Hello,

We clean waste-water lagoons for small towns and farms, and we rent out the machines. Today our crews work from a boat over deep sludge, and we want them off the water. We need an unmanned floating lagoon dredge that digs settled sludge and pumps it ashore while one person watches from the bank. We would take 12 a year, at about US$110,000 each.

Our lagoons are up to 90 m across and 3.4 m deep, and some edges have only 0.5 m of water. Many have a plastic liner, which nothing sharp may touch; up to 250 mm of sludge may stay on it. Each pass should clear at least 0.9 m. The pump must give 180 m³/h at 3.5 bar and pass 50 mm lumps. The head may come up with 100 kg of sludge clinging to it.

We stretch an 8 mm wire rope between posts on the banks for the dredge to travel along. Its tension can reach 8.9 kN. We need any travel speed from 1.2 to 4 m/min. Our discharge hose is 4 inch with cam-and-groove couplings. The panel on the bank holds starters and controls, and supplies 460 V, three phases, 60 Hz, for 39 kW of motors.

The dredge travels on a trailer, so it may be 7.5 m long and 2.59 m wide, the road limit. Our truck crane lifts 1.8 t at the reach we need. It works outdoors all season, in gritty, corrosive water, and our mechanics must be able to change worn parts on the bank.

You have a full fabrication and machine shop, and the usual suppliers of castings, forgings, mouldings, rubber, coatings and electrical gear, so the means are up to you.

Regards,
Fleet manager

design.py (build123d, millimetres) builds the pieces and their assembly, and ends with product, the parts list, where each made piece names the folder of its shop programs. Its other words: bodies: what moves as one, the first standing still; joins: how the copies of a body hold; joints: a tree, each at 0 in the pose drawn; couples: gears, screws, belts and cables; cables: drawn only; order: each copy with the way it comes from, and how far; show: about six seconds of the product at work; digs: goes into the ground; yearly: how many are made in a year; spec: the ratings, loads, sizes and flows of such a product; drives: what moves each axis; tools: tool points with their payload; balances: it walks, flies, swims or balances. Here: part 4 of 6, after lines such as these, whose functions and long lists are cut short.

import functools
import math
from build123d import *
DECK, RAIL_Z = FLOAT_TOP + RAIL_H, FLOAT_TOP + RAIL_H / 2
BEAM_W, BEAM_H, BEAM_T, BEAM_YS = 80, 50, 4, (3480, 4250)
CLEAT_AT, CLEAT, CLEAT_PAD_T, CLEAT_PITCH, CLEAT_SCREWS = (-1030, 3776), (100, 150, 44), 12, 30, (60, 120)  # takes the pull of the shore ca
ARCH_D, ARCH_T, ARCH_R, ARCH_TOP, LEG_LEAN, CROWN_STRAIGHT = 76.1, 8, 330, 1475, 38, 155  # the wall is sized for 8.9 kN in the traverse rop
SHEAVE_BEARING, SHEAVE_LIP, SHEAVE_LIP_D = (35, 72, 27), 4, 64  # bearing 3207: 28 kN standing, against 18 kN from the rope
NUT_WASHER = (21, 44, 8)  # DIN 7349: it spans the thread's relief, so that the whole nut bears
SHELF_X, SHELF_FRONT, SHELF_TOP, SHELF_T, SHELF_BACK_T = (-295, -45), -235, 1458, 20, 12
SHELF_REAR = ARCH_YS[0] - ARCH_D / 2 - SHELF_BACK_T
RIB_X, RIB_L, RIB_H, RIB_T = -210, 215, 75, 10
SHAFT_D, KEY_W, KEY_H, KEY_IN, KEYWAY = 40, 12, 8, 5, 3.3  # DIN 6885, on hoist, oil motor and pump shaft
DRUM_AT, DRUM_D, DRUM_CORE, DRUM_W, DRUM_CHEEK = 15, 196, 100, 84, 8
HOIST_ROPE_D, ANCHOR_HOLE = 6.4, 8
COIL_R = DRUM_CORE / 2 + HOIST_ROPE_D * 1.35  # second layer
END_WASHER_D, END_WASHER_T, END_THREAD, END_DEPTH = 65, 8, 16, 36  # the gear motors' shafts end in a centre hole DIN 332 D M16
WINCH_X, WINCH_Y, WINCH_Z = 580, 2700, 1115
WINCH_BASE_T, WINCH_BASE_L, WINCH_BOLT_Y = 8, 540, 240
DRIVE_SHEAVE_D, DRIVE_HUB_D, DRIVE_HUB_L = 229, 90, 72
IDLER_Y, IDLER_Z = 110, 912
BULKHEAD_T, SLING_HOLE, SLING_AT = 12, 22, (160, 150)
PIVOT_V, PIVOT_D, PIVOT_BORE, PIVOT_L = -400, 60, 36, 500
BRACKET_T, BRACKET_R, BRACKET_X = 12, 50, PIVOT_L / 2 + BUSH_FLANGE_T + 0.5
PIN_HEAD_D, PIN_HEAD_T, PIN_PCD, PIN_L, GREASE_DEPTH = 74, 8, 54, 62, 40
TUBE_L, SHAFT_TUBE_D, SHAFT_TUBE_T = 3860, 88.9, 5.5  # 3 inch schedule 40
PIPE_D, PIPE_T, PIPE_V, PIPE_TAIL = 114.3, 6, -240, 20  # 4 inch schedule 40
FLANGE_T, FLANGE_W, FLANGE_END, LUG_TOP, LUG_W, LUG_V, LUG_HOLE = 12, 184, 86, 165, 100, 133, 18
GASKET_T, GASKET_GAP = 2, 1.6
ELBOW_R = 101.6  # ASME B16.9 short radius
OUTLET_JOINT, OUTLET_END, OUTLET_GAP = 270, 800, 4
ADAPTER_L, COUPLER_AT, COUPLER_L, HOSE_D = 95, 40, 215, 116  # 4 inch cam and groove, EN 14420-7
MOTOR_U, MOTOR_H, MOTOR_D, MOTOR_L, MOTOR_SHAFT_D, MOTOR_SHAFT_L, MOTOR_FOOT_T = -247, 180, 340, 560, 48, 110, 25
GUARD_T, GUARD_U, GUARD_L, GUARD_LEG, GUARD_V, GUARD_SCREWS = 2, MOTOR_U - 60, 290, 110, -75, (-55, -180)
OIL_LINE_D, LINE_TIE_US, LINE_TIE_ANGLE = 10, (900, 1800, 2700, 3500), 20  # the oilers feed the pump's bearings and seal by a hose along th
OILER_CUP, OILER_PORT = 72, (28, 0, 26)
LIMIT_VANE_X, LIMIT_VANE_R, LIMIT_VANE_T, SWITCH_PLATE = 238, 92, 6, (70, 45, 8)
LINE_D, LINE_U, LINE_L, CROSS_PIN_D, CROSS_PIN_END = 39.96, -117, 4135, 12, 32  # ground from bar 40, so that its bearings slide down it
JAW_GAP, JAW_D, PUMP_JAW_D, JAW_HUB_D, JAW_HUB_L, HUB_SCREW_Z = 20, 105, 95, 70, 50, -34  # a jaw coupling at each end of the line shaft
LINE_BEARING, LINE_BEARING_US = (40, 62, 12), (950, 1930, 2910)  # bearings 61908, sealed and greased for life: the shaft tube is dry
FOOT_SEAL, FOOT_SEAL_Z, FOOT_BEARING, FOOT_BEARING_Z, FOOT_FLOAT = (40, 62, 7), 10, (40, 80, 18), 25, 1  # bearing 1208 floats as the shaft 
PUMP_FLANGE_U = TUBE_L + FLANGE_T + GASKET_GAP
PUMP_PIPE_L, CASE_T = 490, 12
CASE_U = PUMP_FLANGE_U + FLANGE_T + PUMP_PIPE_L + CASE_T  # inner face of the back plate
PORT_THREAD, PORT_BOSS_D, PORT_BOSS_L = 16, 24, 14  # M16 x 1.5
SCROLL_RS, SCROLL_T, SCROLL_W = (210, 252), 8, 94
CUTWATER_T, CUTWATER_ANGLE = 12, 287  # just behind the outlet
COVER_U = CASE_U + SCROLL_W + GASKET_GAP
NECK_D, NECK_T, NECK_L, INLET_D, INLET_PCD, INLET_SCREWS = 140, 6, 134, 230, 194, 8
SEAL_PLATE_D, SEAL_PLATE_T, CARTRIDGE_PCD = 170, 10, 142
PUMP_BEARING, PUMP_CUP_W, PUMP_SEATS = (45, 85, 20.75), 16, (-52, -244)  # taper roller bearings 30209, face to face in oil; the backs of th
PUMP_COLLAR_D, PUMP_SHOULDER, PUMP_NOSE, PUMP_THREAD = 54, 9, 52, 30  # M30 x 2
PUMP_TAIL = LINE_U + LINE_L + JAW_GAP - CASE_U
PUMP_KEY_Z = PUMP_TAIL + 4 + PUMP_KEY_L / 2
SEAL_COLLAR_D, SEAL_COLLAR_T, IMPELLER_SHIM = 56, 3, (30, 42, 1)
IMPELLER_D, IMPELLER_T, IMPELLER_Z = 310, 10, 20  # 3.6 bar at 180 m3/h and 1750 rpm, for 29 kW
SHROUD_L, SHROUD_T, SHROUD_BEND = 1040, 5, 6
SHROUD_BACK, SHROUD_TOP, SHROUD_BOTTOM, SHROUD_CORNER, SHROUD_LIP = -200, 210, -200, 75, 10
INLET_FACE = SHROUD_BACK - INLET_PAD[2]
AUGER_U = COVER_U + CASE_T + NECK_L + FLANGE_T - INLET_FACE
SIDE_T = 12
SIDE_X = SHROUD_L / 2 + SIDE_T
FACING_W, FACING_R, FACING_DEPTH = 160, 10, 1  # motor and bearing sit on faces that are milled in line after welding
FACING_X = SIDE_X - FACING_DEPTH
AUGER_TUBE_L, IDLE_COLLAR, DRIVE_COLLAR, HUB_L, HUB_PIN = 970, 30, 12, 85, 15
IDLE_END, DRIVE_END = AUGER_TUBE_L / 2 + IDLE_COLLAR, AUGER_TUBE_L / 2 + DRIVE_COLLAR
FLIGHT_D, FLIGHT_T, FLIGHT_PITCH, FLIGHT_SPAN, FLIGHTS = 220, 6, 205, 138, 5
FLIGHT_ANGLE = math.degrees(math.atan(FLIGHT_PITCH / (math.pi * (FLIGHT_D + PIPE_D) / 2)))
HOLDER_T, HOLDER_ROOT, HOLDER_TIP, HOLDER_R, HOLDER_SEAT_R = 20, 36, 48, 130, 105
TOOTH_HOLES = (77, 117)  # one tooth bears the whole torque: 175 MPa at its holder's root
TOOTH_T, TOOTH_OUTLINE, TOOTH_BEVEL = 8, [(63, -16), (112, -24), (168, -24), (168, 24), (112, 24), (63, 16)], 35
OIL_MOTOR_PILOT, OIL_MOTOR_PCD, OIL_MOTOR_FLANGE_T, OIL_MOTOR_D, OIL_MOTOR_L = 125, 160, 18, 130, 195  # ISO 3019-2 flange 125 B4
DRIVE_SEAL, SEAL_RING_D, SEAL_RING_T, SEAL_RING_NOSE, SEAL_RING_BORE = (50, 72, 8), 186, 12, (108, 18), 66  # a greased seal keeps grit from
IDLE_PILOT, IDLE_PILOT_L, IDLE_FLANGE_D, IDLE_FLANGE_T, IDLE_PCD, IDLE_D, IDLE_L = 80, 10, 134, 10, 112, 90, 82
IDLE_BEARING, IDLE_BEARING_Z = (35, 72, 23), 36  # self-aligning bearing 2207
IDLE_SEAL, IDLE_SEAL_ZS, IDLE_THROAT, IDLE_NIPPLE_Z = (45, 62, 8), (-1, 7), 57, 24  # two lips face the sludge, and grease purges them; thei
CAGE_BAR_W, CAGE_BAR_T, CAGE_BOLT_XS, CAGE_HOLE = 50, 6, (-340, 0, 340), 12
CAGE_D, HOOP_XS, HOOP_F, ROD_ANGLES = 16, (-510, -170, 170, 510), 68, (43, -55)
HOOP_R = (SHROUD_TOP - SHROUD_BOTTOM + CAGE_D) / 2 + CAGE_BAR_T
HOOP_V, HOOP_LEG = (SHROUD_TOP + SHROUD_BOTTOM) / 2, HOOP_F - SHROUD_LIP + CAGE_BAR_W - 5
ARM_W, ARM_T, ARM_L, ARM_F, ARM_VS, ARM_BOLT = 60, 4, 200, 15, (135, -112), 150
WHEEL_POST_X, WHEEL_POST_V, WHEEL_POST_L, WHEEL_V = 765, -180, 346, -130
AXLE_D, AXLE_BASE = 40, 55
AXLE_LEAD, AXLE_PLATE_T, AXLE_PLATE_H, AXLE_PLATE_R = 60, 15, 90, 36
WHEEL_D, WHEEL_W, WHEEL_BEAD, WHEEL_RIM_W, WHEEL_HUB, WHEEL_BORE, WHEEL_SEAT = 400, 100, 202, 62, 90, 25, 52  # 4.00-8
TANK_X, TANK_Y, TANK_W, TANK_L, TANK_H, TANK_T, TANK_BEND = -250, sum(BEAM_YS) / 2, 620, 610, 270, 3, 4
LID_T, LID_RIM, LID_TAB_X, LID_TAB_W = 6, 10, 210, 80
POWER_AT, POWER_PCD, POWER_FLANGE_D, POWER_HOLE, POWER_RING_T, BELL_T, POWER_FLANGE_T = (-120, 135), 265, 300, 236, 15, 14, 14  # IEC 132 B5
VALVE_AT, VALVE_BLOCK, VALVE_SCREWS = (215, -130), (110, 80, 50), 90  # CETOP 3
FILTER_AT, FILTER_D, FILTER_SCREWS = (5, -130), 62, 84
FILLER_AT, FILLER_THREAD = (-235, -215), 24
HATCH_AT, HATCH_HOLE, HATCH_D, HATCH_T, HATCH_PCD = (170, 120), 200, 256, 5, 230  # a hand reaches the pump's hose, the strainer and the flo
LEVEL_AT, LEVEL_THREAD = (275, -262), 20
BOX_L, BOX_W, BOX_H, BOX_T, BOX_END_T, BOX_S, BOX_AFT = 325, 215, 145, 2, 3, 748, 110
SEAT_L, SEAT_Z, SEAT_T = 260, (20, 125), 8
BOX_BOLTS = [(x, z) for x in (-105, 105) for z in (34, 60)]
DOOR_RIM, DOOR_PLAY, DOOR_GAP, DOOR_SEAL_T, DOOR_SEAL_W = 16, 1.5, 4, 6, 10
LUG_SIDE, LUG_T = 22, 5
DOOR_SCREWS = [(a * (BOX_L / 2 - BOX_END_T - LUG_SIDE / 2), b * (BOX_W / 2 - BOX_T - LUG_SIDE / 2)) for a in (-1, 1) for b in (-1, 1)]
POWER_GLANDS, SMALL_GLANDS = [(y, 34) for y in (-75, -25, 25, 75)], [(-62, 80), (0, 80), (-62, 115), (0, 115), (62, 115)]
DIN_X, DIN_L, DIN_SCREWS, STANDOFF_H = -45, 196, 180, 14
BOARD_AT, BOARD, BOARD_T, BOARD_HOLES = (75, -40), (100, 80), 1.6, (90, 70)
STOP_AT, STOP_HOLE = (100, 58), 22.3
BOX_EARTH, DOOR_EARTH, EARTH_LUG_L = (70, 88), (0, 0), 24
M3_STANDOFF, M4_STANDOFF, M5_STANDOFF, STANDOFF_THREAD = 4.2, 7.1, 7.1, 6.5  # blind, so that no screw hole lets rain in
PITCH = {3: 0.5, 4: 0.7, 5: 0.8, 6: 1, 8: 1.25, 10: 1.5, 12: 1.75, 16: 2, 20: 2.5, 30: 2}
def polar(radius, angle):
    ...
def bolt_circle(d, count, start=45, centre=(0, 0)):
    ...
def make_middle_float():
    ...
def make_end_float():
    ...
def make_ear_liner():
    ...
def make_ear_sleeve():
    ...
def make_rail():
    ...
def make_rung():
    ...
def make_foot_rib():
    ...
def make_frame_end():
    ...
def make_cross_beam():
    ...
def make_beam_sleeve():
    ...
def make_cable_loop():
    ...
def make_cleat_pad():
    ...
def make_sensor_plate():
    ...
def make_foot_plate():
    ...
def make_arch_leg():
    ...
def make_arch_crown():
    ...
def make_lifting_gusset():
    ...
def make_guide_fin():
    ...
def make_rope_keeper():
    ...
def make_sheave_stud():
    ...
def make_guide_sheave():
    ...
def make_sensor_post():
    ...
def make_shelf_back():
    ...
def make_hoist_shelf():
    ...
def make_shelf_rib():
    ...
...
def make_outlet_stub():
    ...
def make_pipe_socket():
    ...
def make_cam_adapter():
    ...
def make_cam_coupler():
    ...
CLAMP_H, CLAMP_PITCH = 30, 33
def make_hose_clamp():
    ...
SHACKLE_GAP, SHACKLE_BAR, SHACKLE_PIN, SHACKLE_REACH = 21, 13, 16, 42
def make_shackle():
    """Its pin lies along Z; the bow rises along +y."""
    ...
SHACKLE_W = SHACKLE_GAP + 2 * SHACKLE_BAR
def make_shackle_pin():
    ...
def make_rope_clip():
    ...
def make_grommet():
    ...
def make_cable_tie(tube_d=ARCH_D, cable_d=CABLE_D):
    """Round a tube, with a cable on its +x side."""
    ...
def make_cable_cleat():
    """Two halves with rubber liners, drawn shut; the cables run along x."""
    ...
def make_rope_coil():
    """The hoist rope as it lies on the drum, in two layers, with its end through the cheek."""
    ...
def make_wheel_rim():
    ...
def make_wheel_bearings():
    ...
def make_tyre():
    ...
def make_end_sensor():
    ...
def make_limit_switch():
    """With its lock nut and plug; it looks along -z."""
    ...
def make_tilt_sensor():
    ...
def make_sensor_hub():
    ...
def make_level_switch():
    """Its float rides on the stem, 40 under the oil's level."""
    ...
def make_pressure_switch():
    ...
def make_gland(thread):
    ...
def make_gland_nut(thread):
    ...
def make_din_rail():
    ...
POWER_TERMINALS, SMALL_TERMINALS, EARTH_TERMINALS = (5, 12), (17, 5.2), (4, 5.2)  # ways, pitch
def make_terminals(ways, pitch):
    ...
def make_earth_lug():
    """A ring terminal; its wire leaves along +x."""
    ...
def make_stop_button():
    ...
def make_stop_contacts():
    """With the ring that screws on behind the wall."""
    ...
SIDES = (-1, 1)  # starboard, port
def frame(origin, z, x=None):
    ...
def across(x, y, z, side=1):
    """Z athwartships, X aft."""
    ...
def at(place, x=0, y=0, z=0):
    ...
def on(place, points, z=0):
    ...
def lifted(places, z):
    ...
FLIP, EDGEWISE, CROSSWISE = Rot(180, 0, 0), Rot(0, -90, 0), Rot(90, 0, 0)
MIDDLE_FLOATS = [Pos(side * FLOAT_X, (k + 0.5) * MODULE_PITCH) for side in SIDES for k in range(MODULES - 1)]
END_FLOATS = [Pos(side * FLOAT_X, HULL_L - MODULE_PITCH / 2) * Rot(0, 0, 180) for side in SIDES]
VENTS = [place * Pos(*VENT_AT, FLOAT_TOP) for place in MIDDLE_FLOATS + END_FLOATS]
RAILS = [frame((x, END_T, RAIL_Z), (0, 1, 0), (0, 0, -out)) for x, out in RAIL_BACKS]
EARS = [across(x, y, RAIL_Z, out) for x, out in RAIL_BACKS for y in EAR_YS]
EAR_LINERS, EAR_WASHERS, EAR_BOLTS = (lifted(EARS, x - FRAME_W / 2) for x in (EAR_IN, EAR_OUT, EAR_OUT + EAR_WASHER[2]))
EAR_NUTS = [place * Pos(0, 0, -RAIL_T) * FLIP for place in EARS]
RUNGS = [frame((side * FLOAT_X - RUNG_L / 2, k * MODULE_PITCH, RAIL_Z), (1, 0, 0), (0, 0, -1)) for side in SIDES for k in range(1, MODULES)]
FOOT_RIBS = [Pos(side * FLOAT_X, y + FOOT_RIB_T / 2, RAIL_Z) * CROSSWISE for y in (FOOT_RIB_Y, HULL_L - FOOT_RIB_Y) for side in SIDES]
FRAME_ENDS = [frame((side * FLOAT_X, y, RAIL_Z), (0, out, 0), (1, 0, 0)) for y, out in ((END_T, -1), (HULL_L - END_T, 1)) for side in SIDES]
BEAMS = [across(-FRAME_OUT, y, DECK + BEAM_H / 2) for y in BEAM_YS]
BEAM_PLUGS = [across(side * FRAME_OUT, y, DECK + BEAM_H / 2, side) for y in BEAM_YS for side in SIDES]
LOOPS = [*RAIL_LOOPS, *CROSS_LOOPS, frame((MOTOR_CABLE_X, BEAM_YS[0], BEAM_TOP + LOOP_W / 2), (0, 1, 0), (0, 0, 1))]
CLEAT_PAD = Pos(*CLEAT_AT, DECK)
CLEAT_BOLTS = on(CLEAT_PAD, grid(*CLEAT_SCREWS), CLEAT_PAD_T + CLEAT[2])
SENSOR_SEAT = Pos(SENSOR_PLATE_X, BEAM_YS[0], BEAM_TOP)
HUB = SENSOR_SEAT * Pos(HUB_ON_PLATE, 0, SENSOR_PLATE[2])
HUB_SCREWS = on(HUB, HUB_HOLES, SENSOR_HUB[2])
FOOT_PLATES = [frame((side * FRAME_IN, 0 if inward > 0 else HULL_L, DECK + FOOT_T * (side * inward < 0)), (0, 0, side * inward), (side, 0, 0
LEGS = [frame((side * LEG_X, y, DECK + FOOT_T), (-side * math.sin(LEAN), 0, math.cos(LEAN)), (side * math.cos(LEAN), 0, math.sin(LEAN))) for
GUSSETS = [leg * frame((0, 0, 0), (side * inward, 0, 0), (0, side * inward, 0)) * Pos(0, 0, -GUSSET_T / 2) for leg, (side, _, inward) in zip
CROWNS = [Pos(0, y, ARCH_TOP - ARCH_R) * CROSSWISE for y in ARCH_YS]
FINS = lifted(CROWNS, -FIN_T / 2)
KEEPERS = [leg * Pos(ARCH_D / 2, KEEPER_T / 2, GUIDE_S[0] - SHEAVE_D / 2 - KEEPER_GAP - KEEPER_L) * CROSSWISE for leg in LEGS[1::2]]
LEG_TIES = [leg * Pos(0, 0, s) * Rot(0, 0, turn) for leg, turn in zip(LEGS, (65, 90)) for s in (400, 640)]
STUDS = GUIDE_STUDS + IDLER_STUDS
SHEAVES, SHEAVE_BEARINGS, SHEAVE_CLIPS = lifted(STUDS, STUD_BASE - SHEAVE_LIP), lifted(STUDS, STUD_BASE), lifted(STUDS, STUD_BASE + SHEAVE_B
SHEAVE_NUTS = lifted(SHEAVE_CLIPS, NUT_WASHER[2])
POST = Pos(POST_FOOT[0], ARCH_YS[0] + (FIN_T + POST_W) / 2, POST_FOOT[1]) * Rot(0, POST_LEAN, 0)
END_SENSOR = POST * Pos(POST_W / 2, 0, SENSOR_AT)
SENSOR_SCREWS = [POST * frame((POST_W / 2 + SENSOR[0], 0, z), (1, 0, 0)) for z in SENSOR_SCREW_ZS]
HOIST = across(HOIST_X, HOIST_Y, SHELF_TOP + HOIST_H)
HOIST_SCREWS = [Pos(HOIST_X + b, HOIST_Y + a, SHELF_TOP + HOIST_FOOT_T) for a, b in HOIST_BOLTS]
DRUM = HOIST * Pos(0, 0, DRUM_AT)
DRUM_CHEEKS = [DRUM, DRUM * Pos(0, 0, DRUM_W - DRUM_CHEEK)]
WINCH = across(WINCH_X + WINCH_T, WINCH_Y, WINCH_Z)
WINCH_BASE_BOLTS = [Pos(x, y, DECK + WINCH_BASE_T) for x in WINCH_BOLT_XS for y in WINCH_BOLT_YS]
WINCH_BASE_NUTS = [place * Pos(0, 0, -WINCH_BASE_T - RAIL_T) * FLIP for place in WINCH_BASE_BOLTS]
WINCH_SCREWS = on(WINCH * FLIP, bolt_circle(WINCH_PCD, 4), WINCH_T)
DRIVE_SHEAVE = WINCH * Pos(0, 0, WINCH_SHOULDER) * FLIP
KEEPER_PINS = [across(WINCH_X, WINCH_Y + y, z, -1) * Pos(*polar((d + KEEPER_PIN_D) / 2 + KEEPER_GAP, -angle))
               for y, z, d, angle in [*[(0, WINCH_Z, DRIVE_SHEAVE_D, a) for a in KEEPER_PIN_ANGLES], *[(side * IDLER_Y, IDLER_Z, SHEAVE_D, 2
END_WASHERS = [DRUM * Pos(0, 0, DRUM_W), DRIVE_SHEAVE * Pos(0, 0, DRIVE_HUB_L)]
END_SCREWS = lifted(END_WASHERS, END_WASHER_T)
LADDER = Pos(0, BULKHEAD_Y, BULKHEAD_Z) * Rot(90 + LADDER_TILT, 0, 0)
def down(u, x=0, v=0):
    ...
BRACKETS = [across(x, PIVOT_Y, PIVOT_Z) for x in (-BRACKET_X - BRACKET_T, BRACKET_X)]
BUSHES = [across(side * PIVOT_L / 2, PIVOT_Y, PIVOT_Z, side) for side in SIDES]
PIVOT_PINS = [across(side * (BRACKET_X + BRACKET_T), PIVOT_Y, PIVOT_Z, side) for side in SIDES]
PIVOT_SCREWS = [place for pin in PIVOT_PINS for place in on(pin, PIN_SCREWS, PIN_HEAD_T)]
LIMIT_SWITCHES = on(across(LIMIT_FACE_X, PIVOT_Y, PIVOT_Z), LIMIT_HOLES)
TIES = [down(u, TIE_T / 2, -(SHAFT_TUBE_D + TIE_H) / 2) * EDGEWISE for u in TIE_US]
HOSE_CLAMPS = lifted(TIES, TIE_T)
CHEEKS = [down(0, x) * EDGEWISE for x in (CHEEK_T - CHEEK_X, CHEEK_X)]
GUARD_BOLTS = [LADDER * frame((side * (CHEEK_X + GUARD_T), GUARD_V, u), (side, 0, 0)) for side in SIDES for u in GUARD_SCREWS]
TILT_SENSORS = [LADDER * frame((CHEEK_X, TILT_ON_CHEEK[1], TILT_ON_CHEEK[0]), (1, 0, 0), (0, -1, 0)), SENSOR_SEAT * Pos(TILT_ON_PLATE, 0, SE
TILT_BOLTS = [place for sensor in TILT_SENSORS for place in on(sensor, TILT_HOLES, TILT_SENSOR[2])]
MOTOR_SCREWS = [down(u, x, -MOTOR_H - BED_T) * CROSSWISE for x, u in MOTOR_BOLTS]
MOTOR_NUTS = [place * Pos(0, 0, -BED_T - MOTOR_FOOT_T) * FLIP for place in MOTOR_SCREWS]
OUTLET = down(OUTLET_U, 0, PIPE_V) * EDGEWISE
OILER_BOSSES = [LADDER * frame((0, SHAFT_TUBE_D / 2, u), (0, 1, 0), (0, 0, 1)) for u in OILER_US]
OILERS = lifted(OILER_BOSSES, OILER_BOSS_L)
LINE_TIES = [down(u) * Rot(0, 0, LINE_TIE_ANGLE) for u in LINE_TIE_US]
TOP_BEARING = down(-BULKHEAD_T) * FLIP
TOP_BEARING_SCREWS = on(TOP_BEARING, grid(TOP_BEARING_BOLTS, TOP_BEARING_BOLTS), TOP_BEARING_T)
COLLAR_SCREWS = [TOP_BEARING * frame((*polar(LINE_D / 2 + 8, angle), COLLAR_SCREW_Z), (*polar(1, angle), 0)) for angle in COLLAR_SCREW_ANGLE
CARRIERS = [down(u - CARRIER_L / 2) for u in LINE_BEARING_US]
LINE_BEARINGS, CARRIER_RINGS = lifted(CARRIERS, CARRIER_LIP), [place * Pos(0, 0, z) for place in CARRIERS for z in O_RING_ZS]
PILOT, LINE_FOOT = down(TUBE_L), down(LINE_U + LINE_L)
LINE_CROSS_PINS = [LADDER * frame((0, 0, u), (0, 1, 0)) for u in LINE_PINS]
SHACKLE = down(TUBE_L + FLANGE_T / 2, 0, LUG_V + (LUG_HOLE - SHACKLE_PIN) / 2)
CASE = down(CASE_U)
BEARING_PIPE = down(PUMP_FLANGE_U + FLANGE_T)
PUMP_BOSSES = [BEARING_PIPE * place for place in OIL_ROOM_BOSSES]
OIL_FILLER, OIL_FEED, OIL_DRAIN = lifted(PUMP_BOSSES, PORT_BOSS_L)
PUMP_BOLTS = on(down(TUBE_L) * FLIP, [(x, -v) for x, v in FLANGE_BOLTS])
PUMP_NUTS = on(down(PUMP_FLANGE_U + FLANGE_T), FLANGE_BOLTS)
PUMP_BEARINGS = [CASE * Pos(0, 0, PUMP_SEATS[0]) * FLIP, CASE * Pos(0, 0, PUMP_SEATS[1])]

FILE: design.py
SCROLL = CASE * Rot(0, 0, CUTWATER_ANGLE)
VANE_PLACES = [CASE * Pos(0, 0, IMPELLER_Z + IMPELLER_T) * place for place in VANE_FRAMES]
BACK_VANES = [CASE * Pos(0, 0, IMPELLER_Z) * place for place in BACK_VANE_FRAMES]
SEAL_PLATE_SCREWS = on(CASE, CARTRIDGE_SCREWS, GASKET_GAP + SEAL_PLATE_T)
COVER_BOLTS = on(down(COVER_U + CASE_T), COVER_HOLES, FLANGE_T)

# head
HEAD = down(AUGER_U)
AUGER = HEAD * Rot(0, 90, 0)
INLET_BOLTS = on(HEAD, INLET_HOLES, SHROUD_BACK + SHROUD_T)
FLIGHT_PLACES = {hand: [AUGER * Pos(0, 0, hand * (k + 0.5) * FLIGHT_PITCH / 2) * Rot(0, 0, 180 * k) for k in range(FLIGHTS)] for hand in SIDES}
HOLDERS = [AUGER * Pos(0, 0, k * FLIGHT_PITCH / 2) * Rot(0, 0, 180 * k - 90) * Rot(FLIGHT_ANGLE * ((k > 0) - (k < 0)), 0, 0) * Pos(0, 0, -HOLDER_T / 2) for k in range(1 - FLIGHTS, FLIGHTS)]
TEETH = lifted(HOLDERS, HOLDER_T)
TOOTH_SCREWS = [place for tooth in TEETH for place in on(tooth, [(r, 0) for r in TOOTH_HOLES], TOOTH_T)]
OIL_MOTOR, SEAL_RING = AUGER * Pos(0, 0, FACING_X), HEAD * Pos(SHROUD_L / 2, 0, 0) * EDGEWISE
OIL_MOTOR_SCREWS = on(OIL_MOTOR, bolt_circle(OIL_MOTOR_PCD, 4), OIL_MOTOR_FLANGE_T)
IDLE = HEAD * Pos(-FACING_X, 0, 0) * EDGEWISE
IDLE_SCREWS = on(IDLE, bolt_circle(IDLE_PCD, 4), IDLE_FLANGE_T)
IDLE_SEALS = [IDLE * Pos(0, 0, z) * FLIP for z in IDLE_SEAL_ZS]
NIPPLES = [*lifted(PIVOT_PINS, PIN_HEAD_T), IDLE * frame((IDLE_D / 2, 0, IDLE_NIPPLE_Z), (1, 0, 0)), SEAL_RING * frame((SEAL_RING_D / 2, 0, SEAL_RING_T / 2), (1, 0, 0))]
CAGE_BARS = [HEAD * frame((0, v, CAGE_BAR_F), (0, out, 0), (1, 0, 0)) for v, out in ((SHROUD_TOP, 1), (SHROUD_BOTTOM, -1))]
CAGE_BOLTS = [place for bar in CAGE_BARS for place in on(bar, [(x, 0) for x in CAGE_BOLT_XS], CAGE_BAR_T)]
CAGE_NUTS = [place * Pos(0, 0, -CAGE_BAR_T - SHROUD_T) * FLIP for place in CAGE_BOLTS]
HOOPS = [HEAD * Pos(x, HOOP_V, HOOP_F) * EDGEWISE for x in HOOP_XS]
CAGE_RODS = on(HEAD * Pos(SHROUD_L / 2, HOOP_V, HOOP_F) * EDGEWISE, [polar(HOOP_R - CAGE_D, angle) for angle in ROD_ANGLES])
ARM_SOCKETS = [HEAD * frame((side * SIDE_X, v, ARM_F), (side, 0, 0), (0, 0, 1)) for side in SIDES for v in ARM_VS]
WHEEL_ARMS = [HEAD * frame((side * (WHEEL_POST_X - ARM_W / 2), v, ARM_F), (-side, 0, 0), (0, 0, 1)) for side in SIDES for v in ARM_VS]
ARM_BOLTS = [HEAD * Pos(side * (SIDE_X + ARM_BOLT), v, ARM_F + ARM_W / 2) for side in SIDES for v in ARM_VS]
ARM_NUTS = [place * Pos(0, 0, -ARM_W) * FLIP for place in ARM_BOLTS]
WHEEL_POSTS = [HEAD * frame((side * WHEEL_POST_X, WHEEL_POST_V, ARM_F), (0, 1, 0), (1, 0, 0)) for side in SIDES]
AXLES = [HEAD * frame((side * (WHEEL_POST_X + ARM_W / 2), WHEEL_V, ARM_F + AXLE_LEAD), (side, 0, 0), (0, 0, 1)) for side in SIDES]
WHEELS, AXLE_WASHERS, AXLE_NUTS = (lifted(AXLES, AXLE_BASE + z) for z in (0, WHEEL_HUB, WHEEL_HUB + NUT_WASHER[2]))

# oil power unit
LID = Pos(TANK_X, TANK_Y, DECK)  # its upper face
TANK_FLOOR = DECK - LID_T - TANK_H
TANK = Pos(TANK_X, TANK_Y, TANK_FLOOR)
TANK_BOSSES = [TANK * place for place in TANK_PORTS]
TANK_DRAIN, SIGHT_GLASS = lifted(TANK_BOSSES, PORT_BOSS_L)
PORT_BOSSES, OIL_PLUGS = PUMP_BOSSES + TANK_BOSSES, [OIL_FILLER, OIL_DRAIN, TANK_DRAIN]
HATCH, LEVEL_SWITCH = LID * Pos(*HATCH_AT), LID * Pos(*LEVEL_AT)
HATCH_SCREWS = on(HATCH, HATCH_HOLES, GASKET_GAP + HATCH_T)
TANK_ENDS = [across(TANK_X + x, TANK_Y, TANK_FLOOR) for x in (4 - TANK_W / 2, TANK_W / 2 - 4 - TANK_T)]
BEAM_SLEEVES, TANK_BOLTS = on(LID, LID_BOLTS), on(LID, LID_BOLTS, BEAM_H)
TANK_NUTS = [place * FLIP for place in on(LID, LID_BOLTS, -LID_T)]
GEAR_PUMP = LID * Pos(*POWER_AT, POWER_RING_T)
POWER_MOTOR = GEAR_PUMP * Pos(0, 0, BELL_T)
POWER_SCREWS = on(POWER_MOTOR, bolt_circle(POWER_PCD, 4), POWER_FLANGE_T)
VALVE, FILTER = LID * Pos(*VALVE_AT), LID * Pos(*FILTER_AT)
PRESSURE_SWITCH = VALVE * frame(GAUGE_PORT, (1, 0, 0))
VALVE_BOLTS, FILTER_BOLTS = on(LID, VALVE_HOLES, VALVE_BLOCK[2]), on(LID, FILTER_HOLES, FILTER_EAR_T)

# junction box, on the starboard leg of the rear arch
BOX = LEGS[2] * frame((ARCH_D / 2 + SEAT_T + BOX_W / 2, -BOX_AFT, BOX_S), (0, 1, 0), (0, 0, 1))
BOX_SEAT = BOX * Pos(0, -BOX_W / 2, 0) * CROSSWISE
BOX_SCREWS = on(BOX_SEAT, BOX_BOLTS, SEAT_T)
BOX_NUTS = [place * FLIP for place in on(BOX_SEAT, BOX_BOLTS, -BOX_T)]
GLAND_PLATE, BOX_END = BOX * across(-BOX_L / 2, 0, 0), BOX * across(BOX_L / 2 - BOX_END_T, 0, 0)
POWER_GLAND_NUTS, SMALL_GLAND_NUTS = on(GLAND_PLATE, POWER_GLANDS, BOX_END_T), on(GLAND_PLATE, SMALL_GLANDS, BOX_END_T)
POWER_GLAND_PLACES, SMALL_GLAND_PLACES = ([place * FLIP for place in on(GLAND_PLATE, points)] for points in (POWER_GLANDS, SMALL_GLANDS))
DOOR_LUGS, DOOR_BOLTS = on(BOX, DOOR_SCREWS, BOX_H - LUG_T), on(BOX, DOOR_SCREWS, BOX_H + DOOR_GAP + BOX_T)
BOARD_STANDOFFS, DIN_STANDOFFS = on(BOX, BOARD_POSTS), on(BOX, DIN_POSTS)
BOARD_SCREWS, DIN_BOLTS = lifted(BOARD_STANDOFFS, STANDOFF_H + BOARD_T), lifted(DIN_STANDOFFS, STANDOFF_H + 1)
DIN = BOX * Pos(DIN_X, 0, STANDOFF_H)
DOOR, DOOR_SPACERS = BOX * Pos(0, 0, BOX_H + DOOR_GAP + BOX_T) * FLIP, on(BOX, DOOR_SCREWS, BOX_H)
EARTH_STANDOFFS = [wall * Pos(*point) * Rot(0, 0, 180) for wall, point in ((BOX, BOX_EARTH), (DOOR, DOOR_EARTH))]
EARTH_LUGS, EARTH_SCREWS = lifted(EARTH_STANDOFFS, STANDOFF_H), lifted(EARTH_STANDOFFS, STANDOFF_H + 1)
POWER_ROW_Y = 56
EARTH_ROW_Y = POWER_ROW_Y - (math.prod(POWER_TERMINALS) + math.prod(EARTH_TERMINALS)) / 2 - 0.4
SMALL_ROW_Y = EARTH_ROW_Y - (math.prod(EARTH_TERMINALS) + math.prod(SMALL_TERMINALS)) / 2 - 0.4
STOP = BOX * Pos(*STOP_AT) * FLIP

# the hoist rope, from the front of the drum to the shackle's bow
EYE_R = 21
ROPE_EYE = Vector(at(SHACKLE, y=SHACKLE_REACH + SHACKLE_GAP / 2 - HOIST_ROPE_D / 2 - 1))
ROPE_LEAVES = Vector(at(DRUM, *polar(COIL_R + HOIST_ROPE_D, 152), DRUM_W - DRUM_CHEEK - HOIST_ROPE_D))
ROPE_WAY = (ROPE_LEAVES - ROPE_EYE).normalized()
ROPE_END = frame(ROPE_EYE, ROPE_WAY, Vector(1, 0, 0).cross(ROPE_WAY))
ROPE_CLIPS = [ROPE_END * Pos(0, 0, s) for s in (100, 190)]

if __name__ == "__main__":
    middle_float, end_float, ear_sleeve, rail, rung, frame_end = make_middle_float(), make_end_float(), make_ear_sleeve(), make_rail(), make_rung(), make_frame_end()
    cross_beam, foot_plate, arch_leg, arch_crown, gusset, fin = make_cross_beam(), make_foot_plate(), make_arch_leg(), make_arch_crown(), make_lifting_gusset(), make_guide_fin()
    keeper, stud, sheave, end_washer, bracket, bush = make_rope_keeper(), make_sheave_stud(), make_guide_sheave(), make_end_washer(), make_pivot_bracket(), make_pivot_bush()
    pivot_pin, tie, cheek, carrier, vane, back_vane = make_pivot_pin(), make_tube_tie(), make_motor_cheek(), make_bearing_carrier(), make_impeller_vane(), make_back_vane()
    right_flight, left_flight, holder, tooth, cage_bar, hoop = make_right_flight(), make_left_flight(), make_tooth_holder(), make_tooth(), make_cage_bar(), make_cage_hoop()
    cage_rod, socket, wheel_arm_, wheel_post, axle, tank_end = make_cage_rod(), make_arm_socket(), make_wheel_arm(), make_wheel_post(), make_wheel_axle(), make_tank_end()
    door_lug, ear_washer, nut_10, nut_20, nipple, hose_clamp = make_door_lug(), make_ear_washer(), make_lock_nut(10), make_lock_nut(20), make_grease_nipple(), make_hose_clamp()

    rim, tyre, wheel_bearings, oiler_base, oiler_glass, rope_clip = make_wheel_rim(), make_tyre(), make_wheel_bearings(), make_oiler_base(), make_oiler_glass(), make_rope_clip()
    loop, grommet, ear_bush, foot_rib, beam_sleeve = make_cable_loop(), make_grommet(), make_ear_bush(), make_foot_rib(), make_beam_sleeve()
    ear_liner, vent, keeper_pin, nut_washer, port_boss = make_ear_liner(), make_float_vent(), make_keeper_pin(), make_nut_washer(), make_port_boss()
    hex_bolt, cap_screw, pan_screw = functools.cache(make_hex_bolt), functools.cache(make_cap_screw), functools.cache(make_pan_screw)

    assembly = Compound(children=[
        *[place * middle_float for place in MIDDLE_FLOATS],  # Middle float
        *[place * end_float for place in END_FLOATS],  # End float
        *[place * vent for place in VENTS],  # Float vent
        *[place * ear_liner for place in EAR_LINERS],  # Ear liner
        *[place * ear_bush for place in EARS],  # Ear bush
        *[place * ear_sleeve for place in EARS],  # Ear sleeve
        *[place * ear_washer for place in EAR_WASHERS],  # Ear washer
        *[place * hex_bolt(10, 90) for place in EAR_BOLTS],  # Ear bolt
        *[place * nut_10 for place in EAR_NUTS],  # Ear nut
        *[place * rail for place in RAILS],  # Rail
        *[place * rung for place in RUNGS],  # Rung
        *[place * foot_rib for place in FOOT_RIBS],  # Foot rib
        *[place * frame_end for place in FRAME_ENDS],  # Frame end
        *[place * cross_beam for place in BEAMS],  # Cross beam
        *[place * beam_sleeve for place in BEAM_SLEEVES],  # Beam sleeve
        *[place * make_tube_plug(BEAM_W, BEAM_H, BEAM_T) for place in BEAM_PLUGS],  # Beam plug
        *[place * loop for place in LOOPS],  # Cable loop
        *[place * grommet for place in LOOPS],  # Grommet
        *[place * make_cable_tie() for place in LEG_TIES],  # Cable tie
        CLEAT_PAD * make_cleat_pad(),  # Cleat pad-1
        CLEAT_PAD * Pos(0, 0, CLEAT_PAD_T) * make_cable_cleat(),  # Cable cleat-1
        *[place * hex_bolt(10, 55) for place in CLEAT_BOLTS],  # Cleat screw
        SENSOR_SEAT * make_sensor_plate(),  # Sensor plate-1
        HUB * make_sensor_hub(),  # Sensor hub-1
        *[place * cap_screw(5, 30) for place in HUB_SCREWS],  # Sensor hub screw
        *[place * make_tilt_sensor() for place in TILT_SENSORS],  # Tilt sensor
        *[place * cap_screw(5, 30) for place in TILT_BOLTS],  # Tilt sensor screw
        *[place * foot_plate for place in FOOT_PLATES],  # Foot plate
        *[place * arch_leg for place in LEGS],  # Arch leg
        *[place * arch_crown for place in CROWNS],  # Arch crown
        *[place * gusset for place in GUSSETS],  # Lifting gusset
        *[place * fin for place in FINS],  # Guide fin
        *[place * keeper for place in KEEPERS],  # Rope keeper
        *[place * stud for place in STUDS],  # Sheave stud
        *[place * sheave for place in SHEAVES],  # Guide sheave
        *[place * make_inner_ring(*SHEAVE_BEARING) for place in SHEAVE_BEARINGS],  # Sheave bearing inner ring
        *[place * make_outer_ring(*SHEAVE_BEARING) for place in SHEAVE_BEARINGS],  # Sheave bearing outer ring
        *[place * make_bore_circlip(SHEAVE_BEARING[1]) for place in SHEAVE_CLIPS],  # Sheave circlip
        *[place * nut_washer for place in SHEAVE_CLIPS],  # Sheave washer
        *[place * nut_20 for place in SHEAVE_NUTS],  # Sheave nut
        POST * make_sensor_post(),  # Sensor post-1
        END_SENSOR * make_end_sensor(),  # End sensor-1
        *[place * cap_screw(5, 50) for place in SENSOR_SCREWS],  # Sensor screw
        Pos(0, SHELF_REAR + SHELF_BACK_T, SHELF_TOP) * CROSSWISE * make_shelf_back(),  # Shelf back-1
        Pos(0, 0, SHELF_TOP - SHELF_T) * make_hoist_shelf(),  # Hoist shelf-1
        across(RIB_X, SHELF_REAR, SHELF_TOP - SHELF_T) * make_shelf_rib(),  # Shelf rib-1
        HOIST * make_hoist_gearcase(),  # Hoist gearcase-1
        HOIST * make_hoist_motor(),  # Hoist motor-1
        HOIST * make_hoist_shaft(),  # Hoist shaft-1
        *[place * hex_bolt(12, 40) for place in HOIST_SCREWS],  # Hoist screw
        DRUM * make_hoist_drum(),  # Hoist drum-1
        *[place * make_drum_cheek() for place in DRUM_CHEEKS],  # Drum cheek
        DRUM * Pos(0, 0, DRUM_CHEEK) * make_rope_coil(),  # Hoist rope-1
        *[place * end_washer for place in END_WASHERS],  # End washer
        *[place * hex_bolt(END_THREAD, 40) for place in END_SCREWS],  # End screw
        Pos(0, WINCH_Y, DECK) * make_winch_base(),  # Winch base-1
        across(WINCH_X, WINCH_Y, DECK + WINCH_BASE_T) * make_winch_housing(),  # Winch housing-1
        across(WINCH_X, WINCH_Y, IDLER_Z, -1) * make_idler_pad(),  # Idler pad-1
        *[place * keeper_pin for place in KEEPER_PINS],  # Keeper pin
        *[place * hex_bolt(10, 30) for place in WINCH_BASE_BOLTS],  # Winch bolt
        *[place * nut_10 for place in WINCH_BASE_NUTS],  # Winch nut
        WINCH * make_traverse_gearcase(),  # Traverse gearcase-1
        WINCH * make_traverse_motor(),  # Traverse motor-1
        WINCH * make_traverse_shaft(),  # Traverse shaft-1
        *[place * hex_bolt(12, 20) for place in WINCH_SCREWS],  # Traverse screw
        DRIVE_SHEAVE * make_drive_sheave(),  # Drive sheave-1
        *[place * bracket for place in BRACKETS],  # Pivot bracket
        across(BRACKET_X, PIVOT_Y, PIVOT_Z) * make_switch_plate(),  # Switch plate-1
        *[place * make_limit_switch() for place in LIMIT_SWITCHES],  # Limit switch
        *[place * pivot_pin for place in PIVOT_PINS],  # Pivot pin
        *[place * cap_screw(8, 20) for place in PIVOT_SCREWS],  # Pivot screw
        *[place * nipple for place in NIPPLES],  # Grease nipple
        across(-PIVOT_L / 2, PIVOT_Y, PIVOT_Z) * make_pivot_tube(),  # Pivot tube-1
        across(LIMIT_VANE_X, PIVOT_Y, PIVOT_Z) * make_limit_vane(),  # Limit vane-1
        *[place * bush for place in BUSHES],  # Pivot bush
        down(-BULKHEAD_T) * make_bulkhead(),  # Bulkhead-1
        LADDER * make_shaft_tube(),  # Shaft tube-1
        LADDER * make_tube_collar(),  # Tube collar-1
        down(-PIPE_TAIL, 0, PIPE_V) * make_discharge_tube(),  # Discharge tube-1
        *[place * tie for place in TIES],  # Tube tie
        *[place * hose_clamp for place in HOSE_CLAMPS],  # Hose clamp
        *[place * hex_bolt(8, 40) for place in lifted(HOSE_CLAMPS, CLAMP_H)],  # Hose clamp screw
        down(TUBE_L) * make_lug_flange(),  # Lug flange-1
        *[place * cheek for place in CHEEKS],  # Motor cheek
        down(0, 0, -MOTOR_H) * CROSSWISE * make_motor_bed(),  # Motor bed-1
        down(-PIPE_TAIL, 0, PIPE_V) * make_elbow(),  # Elbow-1
        OUTLET * Pos(0, 0, ELBOW_R) * make_outlet_stub(),  # Outlet stub-1
        OUTLET * Pos(0, 0, OUTLET_JOINT) * make_pipe_socket(),  # Pipe socket-1
        OUTLET * Pos(0, 0, OUTLET_END - OUTLET_PIPE_L) * make_outlet_pipe(),  # Outlet pipe-1
        OUTLET * Pos(0, 0, OUTLET_END) * make_cam_adapter(),  # Cam adapter-1
        OUTLET * Pos(0, 0, OUTLET_END + COUPLER_AT) * make_cam_coupler(),  # Cam coupler-1
        *[place * make_oiler_boss() for place in OILER_BOSSES],  # Oiler boss
        *[place * oiler_base for place in OILERS],  # Oiler base
        *[place * oiler_glass for place in lifted(OILERS, OILER_CUP)],  # Oiler glass
        *[place * make_cable_tie(SHAFT_TUBE_D, OIL_LINE_D) for place in LINE_TIES],  # Oil line tie
        SHACKLE * make_shackle(),  # Shackle-1
        SHACKLE * Pos(0, 0, SHACKLE_W / 2) * make_shackle_pin(),  # Shackle pin-1
        *[place * rope_clip for place in ROPE_CLIPS],  # Rope clip
        down(MOTOR_U) * make_pump_motor(),  # Pump motor-1
        down(MOTOR_U) * Rot(0, 0, 45) * make_pump_motor_shaft(),  # Pump motor shaft-1
        *[place * hex_bolt(12, 60) for place in MOTOR_SCREWS],  # Motor screw
        *[place * make_lock_nut(12) for place in MOTOR_NUTS],  # Motor nut
        down(LINE_U - JAW_GAP) * Rot(0, 0, 45) * make_motor_jaw_hub(),  # Motor jaw hub-1
        down(LINE_U - JAW_GAP) * make_jaw_spider(),  # Jaw spider-1
        down(LINE_U) * FLIP * make_shaft_jaw_hub(),  # Shaft jaw hub-1
        down(GUARD_U) * make_coupling_guard(),  # Coupling guard-1
        *[place * hex_bolt(8, 12) for place in GUARD_BOLTS],  # Guard screw
        TOP_BEARING * make_top_bearing_housing(),  # Top bearing housing-1
        TOP_BEARING * make_top_bearing_ring(),  # Top bearing ring-1
        *[place * hex_bolt(12, 30) for place in TOP_BEARING_SCREWS],  # Top bearing screw
        *[place * make_set_screw(8, 8) for place in COLLAR_SCREWS],  # Collar screw
        down(LINE_U) * make_line_shaft(),  # Line shaft-1
        *[place * carrier for place in CARRIERS],  # Bearing carrier
        *[place * make_o_ring() for place in CARRIER_RINGS],  # Carrier O-ring
        *[place * make_inner_ring(*LINE_BEARING) for place in LINE_BEARINGS],  # Line bearing inner ring
        *[place * make_outer_ring(*LINE_BEARING) for place in LINE_BEARINGS],  # Line bearing outer ring
        PILOT * make_pilot_ring(),  # Pilot ring-1
        PILOT * Pos(0, 0, FOOT_SEAL_Z) * make_shaft_seal(*FOOT_SEAL),  # Foot seal-1
        PILOT * Pos(0, 0, FOOT_BEARING_Z) * make_inner_ring(*FOOT_BEARING),  # Foot bearing inner ring-1
        PILOT * Pos(0, 0, FOOT_BEARING_Z) * make_outer_ring(*FOOT_BEARING),  # Foot bearing outer ring-1
        PILOT * Pos(0, 0, FOOT_RING_Z) * make_bore_circlip(FOOT_BEARING[1]),  # Foot circlip-1
        *[place * make_spring_pin(JAW_HUB_D) for place in LINE_CROSS_PINS],  # Shaft pin
        LINE_FOOT * make_shaft_jaw_hub(PUMP_JAW_D),  # Foot jaw hub-1
        LINE_FOOT * make_jaw_spider(PUMP_JAW_D),  # Foot spider-1
        CASE * Pos(0, 0, PUMP_TAIL) * FLIP * make_pump_jaw_hub(),  # Pump jaw hub-1
        CASE * frame((SHAFT_D / 2 - KEY_IN + KEY_H + 12, 0, PUMP_TAIL - HUB_SCREW_Z), (1, 0, 0)) * make_set_screw(8, 12),  # Jaw hub screw-1
        down(TUBE_L + FLANGE_T + (GASKET_GAP - GASKET_T) / 2) * make_flange_gasket(),  # Flange gasket-1
        down(PUMP_FLANGE_U) * make_pump_flange(),  # Pump flange-1
        *[place * hex_bolt(10, 40) for place in PUMP_BOLTS],  # Pump bolt
        *[place * nut_10 for place in PUMP_NUTS],  # Pump nut
        BEARING_PIPE * Pos(0, PIPE_V) * make_pump_pipe(),  # Pump pipe-1
        BEARING_PIPE * make_bearing_pipe(),  # Bearing pipe-1
        *[place * port_boss for place in PORT_BOSSES],  # Port boss
        *[place * make_oil_plug() for place in OIL_PLUGS],  # Oil plug
        OIL_FEED * make_feed_elbow(),  # Feed elbow-1
        down(CASE_U - CASE_T) * make_casing_back(),  # Casing back-1
        SCROLL * make_casing_scroll(),  # Casing scroll-1
        CASE * Pos(0, 0, SCROLL_W) * make_casing_ring(),  # Casing ring-1
        SCROLL * Pos(SCROLL_RS[0], 0) * CROSSWISE * make_cutwater(),  # Cutwater-1
        CASE * make_bearing_cartridge(),  # Bearing cartridge-1
        CASE * Pos(0, 0, (GASKET_GAP - GASKET_T) / 2) * make_cartridge_gasket(),  # Cartridge gasket-1
        CASE * Pos(0, 0, GASKET_GAP) * make_seal_plate(),  # Seal plate-1
        *[place * make_countersunk_screw(8, 20) for place in SEAL_PLATE_SCREWS],  # Cartridge screw
        CASE * make_pump_shaft(),  # Pump shaft-1
        CASE * frame((SHAFT_D / 2 - KEY_IN, 0, PUMP_KEY_Z), (1, 0, 0), (0, 0, 1)) * make_pump_key(),  # Pump key-1
        *[place * make_taper_cone() for place in PUMP_BEARINGS],  # Pump bearing inner ring
        *[place * make_taper_cup() for place in PUMP_BEARINGS],  # Pump bearing outer ring
        CASE * Pos(0, 0, SPACER_Z) * make_bearing_spacer(),  # Bearing spacer-1
        CASE * Pos(0, 0, PUMP_RING_Z) * make_bore_circlip(PUMP_BEARING[1]),  # Pump circlip-1
        CASE * Pos(0, 0, SEAL_FLOOR) * make_seal_seat(),  # Seal seat-1
        CASE * Pos(0, 0, SEAL_FACE) * make_seal_head(),  # Seal head-1
        CASE * Pos(0, 0, PUMP_SHOULDER) * make_seal_collar(),  # Seal collar-1
        CASE * Pos(0, 0, PUMP_SHOULDER + SEAL_COLLAR_T) * make_impeller_shim(),  # Impeller shim-1
        CASE * Pos(0, 0, IMPELLER_FOOT) * make_impeller_hub(),  # Impeller hub-1
        CASE * Pos(0, 0, IMPELLER_Z) * make_impeller_disc(),  # Impeller disc-1
        *[place * vane for place in VANE_PLACES],  # Impeller vane
        *[place * back_vane for place in BACK_VANES],  # Back vane
        down(COVER_U + CASE_T - (GASKET_GAP + GASKET_T) / 2) * make_cover_gasket(),  # Cover gasket-1
        down(COVER_U) * make_suction_cover(),  # Suction cover-1
        down(COVER_U + CASE_T) * make_cover_flange(),  # Cover flange-1
        *[place * hex_bolt(10, 25) for place in COVER_BOLTS],  # Cover screw
        down(COVER_U + CASE_T) * make_suction_neck(),  # Suction neck-1
        down(COVER_U + CASE_T + NECK_L) * make_inlet_flange(),  # Inlet flange-1
        HEAD * make_shroud(),  # Shroud-1
        HEAD * Pos(0, 0, INLET_FACE) * make_inlet_pad(),  # Inlet pad-1
        *[place * hex_bolt(12, 30) for place in INLET_BOLTS],  # Inlet screw
        AUGER * Pos(0, 0, SHROUD_L / 2) * make_drive_side(),  # Drive side-1
        IDLE * Pos(0, 0, FACING_DEPTH - SIDE_T) * make_idle_side(),  # Idle side-1
        AUGER * Pos(0, 0, -AUGER_TUBE_L / 2) * make_auger_tube(),  # Auger tube-1
        AUGER * Pos(0, 0, DRIVE_END) * FLIP * make_drive_hub(),  # Drive hub-1
        AUGER * Pos(0, 0, -IDLE_END) * make_idle_hub(),  # Idle hub-1
        *[place * right_flight for place in FLIGHT_PLACES[1]],  # Right flight
        *[place * left_flight for place in FLIGHT_PLACES[-1]],  # Left flight
        *[place * holder for place in HOLDERS],  # Tooth holder
        *[place * tooth for place in TEETH],  # Tooth
        *[place * hex_bolt(10, 25) for place in TOOTH_SCREWS],  # Tooth screw
        OIL_MOTOR * make_oil_motor(),  # Auger motor-1
        OIL_MOTOR * make_oil_motor_shaft(),  # Auger motor shaft-1
        *[place * cap_screw(12, 40) for place in OIL_MOTOR_SCREWS],  # Auger motor screw
        SEAL_RING * make_seal_ring(),  # Seal ring-1
        SEAL_RING * Pos(0, 0, DRIVE_SEAL_Z) * make_shaft_seal(*DRIVE_SEAL),  # Drive seal-1
        IDLE * make_idle_housing(),  # Idle housing-1
        *[place * cap_screw(10, 20) for place in IDLE_SCREWS],  # Idle screw
        IDLE * make_stub_shaft(),  # Stub shaft-1
        IDLE * frame((0, 0, STUB_PIN), (0, 1, 0)) * make_spring_pin(100),  # Auger pin-1
        IDLE * Pos(0, 0, IDLE_BEARING_Z) * make_inner_ring(*IDLE_BEARING),  # Idle bearing inner ring-1
        IDLE * Pos(0, 0, IDLE_BEARING_Z) * make_outer_ring(*IDLE_BEARING),  # Idle bearing outer ring-1
        IDLE * Pos(0, 0, IDLE_RING_Z) * make_bore_circlip(IDLE_BEARING[1]),  # Idle circlip-1
        IDLE * Pos(0, 0, IDLE_RING_Z) * make_shaft_circlip(),  # Stub circlip-1
        *[place * make_shaft_seal(*IDLE_SEAL) for place in IDLE_SEALS],  # Auger seal
        IDLE * Pos(0, 0, IDLE_L - 10) * make_sealing_cap(),  # Sealing cap-1
        *[place * cage_bar for place in CAGE_BARS],  # Cage bar
        *[place * hoop for place in HOOPS],  # Cage hoop
        *[place * cage_rod for place in CAGE_RODS],  # Cage rod
        *[place * hex_bolt(10, 25) for place in CAGE_BOLTS],  # Cage bolt
        *[place * nut_10 for place in CAGE_NUTS],  # Cage nut
        *[place * socket for place in ARM_SOCKETS],  # Arm socket
        *[place * wheel_arm_ for place in WHEEL_ARMS],  # Wheel arm
        *[place * make_shoulder_screw() for place in ARM_BOLTS],  # Arm bolt
        *[place * nut_10 for place in ARM_NUTS],  # Arm nut
        *[place * wheel_post for place in WHEEL_POSTS],  # Wheel post
        *[place * make_tube_plug(ARM_W, ARM_W, ARM_T) for place in lifted(WHEEL_POSTS, WHEEL_POST_L)],  # Post plug
        *[place * make_axle_plate() for place in AXLES],  # Axle plate
        *[place * axle for place in AXLES],  # Wheel axle
        *[place * wheel_bearings for place in WHEELS],  # Wheel bearings
        *[place * rim for place in WHEELS],  # Wheel rim
        *[place * tyre for place in WHEELS],  # Tyre
        *[place * nut_washer for place in AXLE_WASHERS],  # Axle washer
        *[place * nut_20 for place in AXLE_NUTS],  # Axle nut
        TANK * make_tank_shell(),  # Tank shell-1
        *[place * tank_end for place in TANK_ENDS],  # Tank end
        LID * Pos(0, 0, -LID_T) * make_tank_lid(),  # Tank lid-1
        LID * Pos(*POWER_AT) * make_motor_ring(),  # Motor ring-1
        *[place * hex_bolt(10, 70) for place in TANK_BOLTS],  # Tank bolt
        *[place * nut_10 for place in TANK_NUTS],  # Tank nut
        GEAR_PUMP * make_gear_pump(),  # Gear pump-1
        GEAR_PUMP * make_gear_pump_shaft(),  # Gear pump shaft-1
        POWER_MOTOR * make_power_motor(),  # Power unit motor-1
        POWER_MOTOR * make_power_motor_shaft(),  # Power unit motor shaft-1
        *[place * cap_screw(12, 40) for place in POWER_SCREWS],  # Power unit screw
        VALVE * make_auger_valve(),  # Auger valve-1

        *[place * cap_screw(6, 60) for place in VALVE_BOLTS],  # Valve screw
        FILTER * make_return_filter(),  # Return filter-1
        *[place * cap_screw(6, 16) for place in FILTER_BOLTS],  # Filter screw
        LID * Pos(*FILLER_AT) * make_filler_breather(),  # Filler breather-1
        HATCH * Pos(0, 0, (GASKET_GAP - GASKET_T) / 2) * make_hatch_gasket(),  # Hatch gasket-1
        HATCH * Pos(0, 0, GASKET_GAP) * make_hatch_cover(),  # Hatch cover-1
        *[place * hex_bolt(8, 16) for place in HATCH_SCREWS],  # Hatch screw
        SIGHT_GLASS * make_sight_glass(),  # Sight glass-1
        LEVEL_SWITCH * make_level_switch(),  # Level switch-1
        PRESSURE_SWITCH * make_pressure_switch(),  # Pressure switch-1
        BOX_SEAT * make_box_seat(),  # Box seat-1
        BOX * make_box_shell(),  # Box shell-1
        BOX_END * make_box_end(),  # Box end-1
        GLAND_PLATE * make_gland_plate(),  # Gland plate-1
        *[place * door_lug for place in DOOR_LUGS],  # Door lug
        *[place * make_clinch_nut() for place in BOX_NUTS],  # Box nut
        *[place * hex_bolt(6, 16) for place in BOX_SCREWS],  # Box screw
        *[place * make_gland(32) for place in POWER_GLAND_PLACES],  # Power gland
        *[place * make_gland_nut(32) for place in POWER_GLAND_NUTS],  # Power gland nut
        *[place * make_gland(20) for place in SMALL_GLAND_PLACES],  # Small gland
        *[place * make_gland_nut(20) for place in SMALL_GLAND_NUTS],  # Small gland nut
        *[place * make_standoff(4, M4_STANDOFF) for place in DIN_STANDOFFS],  # Terminal rail standoff
        DIN * make_din_rail(),  # Terminal rail-1
        *[place * pan_screw(4, 6) for place in DIN_BOLTS],  # Terminal rail screw
        DIN * Pos(0, POWER_ROW_Y) * make_terminals(*POWER_TERMINALS),  # Power terminals-1
        DIN * Pos(0, SMALL_ROW_Y) * make_terminals(*SMALL_TERMINALS),  # Small terminals-1
        DIN * Pos(0, EARTH_ROW_Y) * make_terminals(*EARTH_TERMINALS),  # Earth terminals-1
        *[place * make_standoff(3, M3_STANDOFF) for place in BOARD_STANDOFFS],  # Board standoff
        BOX * Pos(*BOARD_AT, STANDOFF_H) * make_relay_board(),  # Relay board-1
        *[place * pan_screw(3, 6) for place in BOARD_SCREWS],  # Board screw
        STOP * make_stop_button(),  # Stop button-1
        STOP * make_stop_contacts(),  # Stop contacts-1
        BOX * Pos(0, 0, BOX_H + DOOR_GAP - DOOR_SEAL_T) * make_door_seal(),  # Door seal-1
        DOOR * make_box_door(),  # Box door-1
        *[place * make_door_spacer() for place in DOOR_SPACERS],  # Door spacer
        *[place * make_standoff(5, M5_STANDOFF) for place in EARTH_STANDOFFS],  # Earth standoff
        *[place * make_earth_lug() for place in EARTH_LUGS],  # Earth lug
        *[place * pan_screw(5, 6) for place in EARTH_SCREWS],  # Earth screw
        *[place * pan_screw(5, 12) for place in DOOR_BOLTS],  # Door screw
    ])

# ================================================================ the product

STEEL, HIGH_STEEL, WEAR_STEEL, STAINLESS, BRONZE = "mild steel S235", "structural steel S355", "wear steel 450 HB", "stainless steel 316", "phosphor bronze"
HARD_STAINLESS = "stainless steel 420"
GREY, BLACK, PALE, BLUE, DARK = "#a3a3a5 paint", "#262625 paint", "#e4e2d8 paint", "#7fbccd paint", "#4a4f56 paint"


def made(material, finish, *names, **more):
    return {name: {"folder": name.lower().replace(" ", "_"), "material": material, "finish": finish, **more} for name in names}


def standard(size, *names):
    return {name: {"bought": size, "material": "stainless steel 316", "finish": "stainless steel"} for name in names}


def unit(sold_as, *parts):
    """parts: (name, material, finish, grams, threads...)"""
    return {name: {"bought": sold_as, "material": material, "finish": finish, "grams": grams, **({"threads": threads} if threads else {})} for name, material, finish, grams, *threads in parts}


def thread(male, d, start, end, pitch=None):
    return {"male": male, "d": d, "pitch": pitch or PITCH[d], "from": list(start), "to": list(end)}


def screw_on(male, d, start, end, pitch=None):
    return thread(male, d, (0, 0, start), (0, 0, end), pitch)


def blind_standoff(d, name, grams):
    return unit(f"self-clinching blind standoff M{d} x {STANDOFF_H}", (name, STAINLESS, "stainless steel", grams, screw_on(False, d, STANDOFF_H, STANDOFF_H - STANDOFF_THREAD)))


def ball_bearing(sold_as, name, grams):
    return unit(sold_as, (f"{name} inner ring", "bearing steel 100Cr6", "bright steel", 0.3 * grams), (f"{name} outer ring", "bearing steel 100Cr6", "bright steel", 0.7 * grams))


HOIST_SHAFT_END, WINCH_SHAFT_END = DRUM_AT + DRUM_W - 2, WINCH_SHOULDER - DRIVE_HUB_L + 2
PORT_STEM = screw_on(True, PORT_THREAD, 0, -PORT_THREAD_L, 1.5)

PIECES = {
    **made("HDPE", "#77777a plastic", "Middle float", "End float", "Ear liner"),
    **made(STEEL, GREY, "Beam sleeve", "Rope keeper", "Sensor post", "Winch base", "Winch housing",
           "Bulkhead", "Shaft tube", "Tube collar", "Discharge tube", "Tube tie", "Lug flange", "Motor cheek", "Motor bed", "Coupling guard", "Outlet pipe", "Box seat", "Cage bar", "Cage hoop", "Cage rod",
           "Cable loop", "Cleat pad", "Sensor plate", "Switch plate", "Limit vane"),
    **made(HIGH_STEEL, GREY, "Rail", "Rung", "Foot rib", "Frame end", "Cross beam", "Foot plate", "Arch leg", "Arch crown", "Lifting gusset", "Guide fin", "Idler pad",
           "Shelf back", "Hoist shelf", "Shelf rib", "Pivot bracket", "Pivot tube", "Keeper pin"),
    **made(STEEL, BLACK, "Drive side", "Idle side", "Arm socket", "Wheel arm", "Wheel post", "Pump flange", "Pump pipe", "Bearing pipe", "Suction neck", "Inlet flange"),
    **made(HIGH_STEEL, BLACK, "Shroud", "Idle housing", "Seal ring", "Cover flange", "Axle plate", "Inlet pad"),
    **made(WEAR_STEEL, BLACK, "Casing back", "Casing scroll", "Casing ring", "Cutwater", "Suction cover", "Impeller disc", "Impeller vane", "Back vane"),
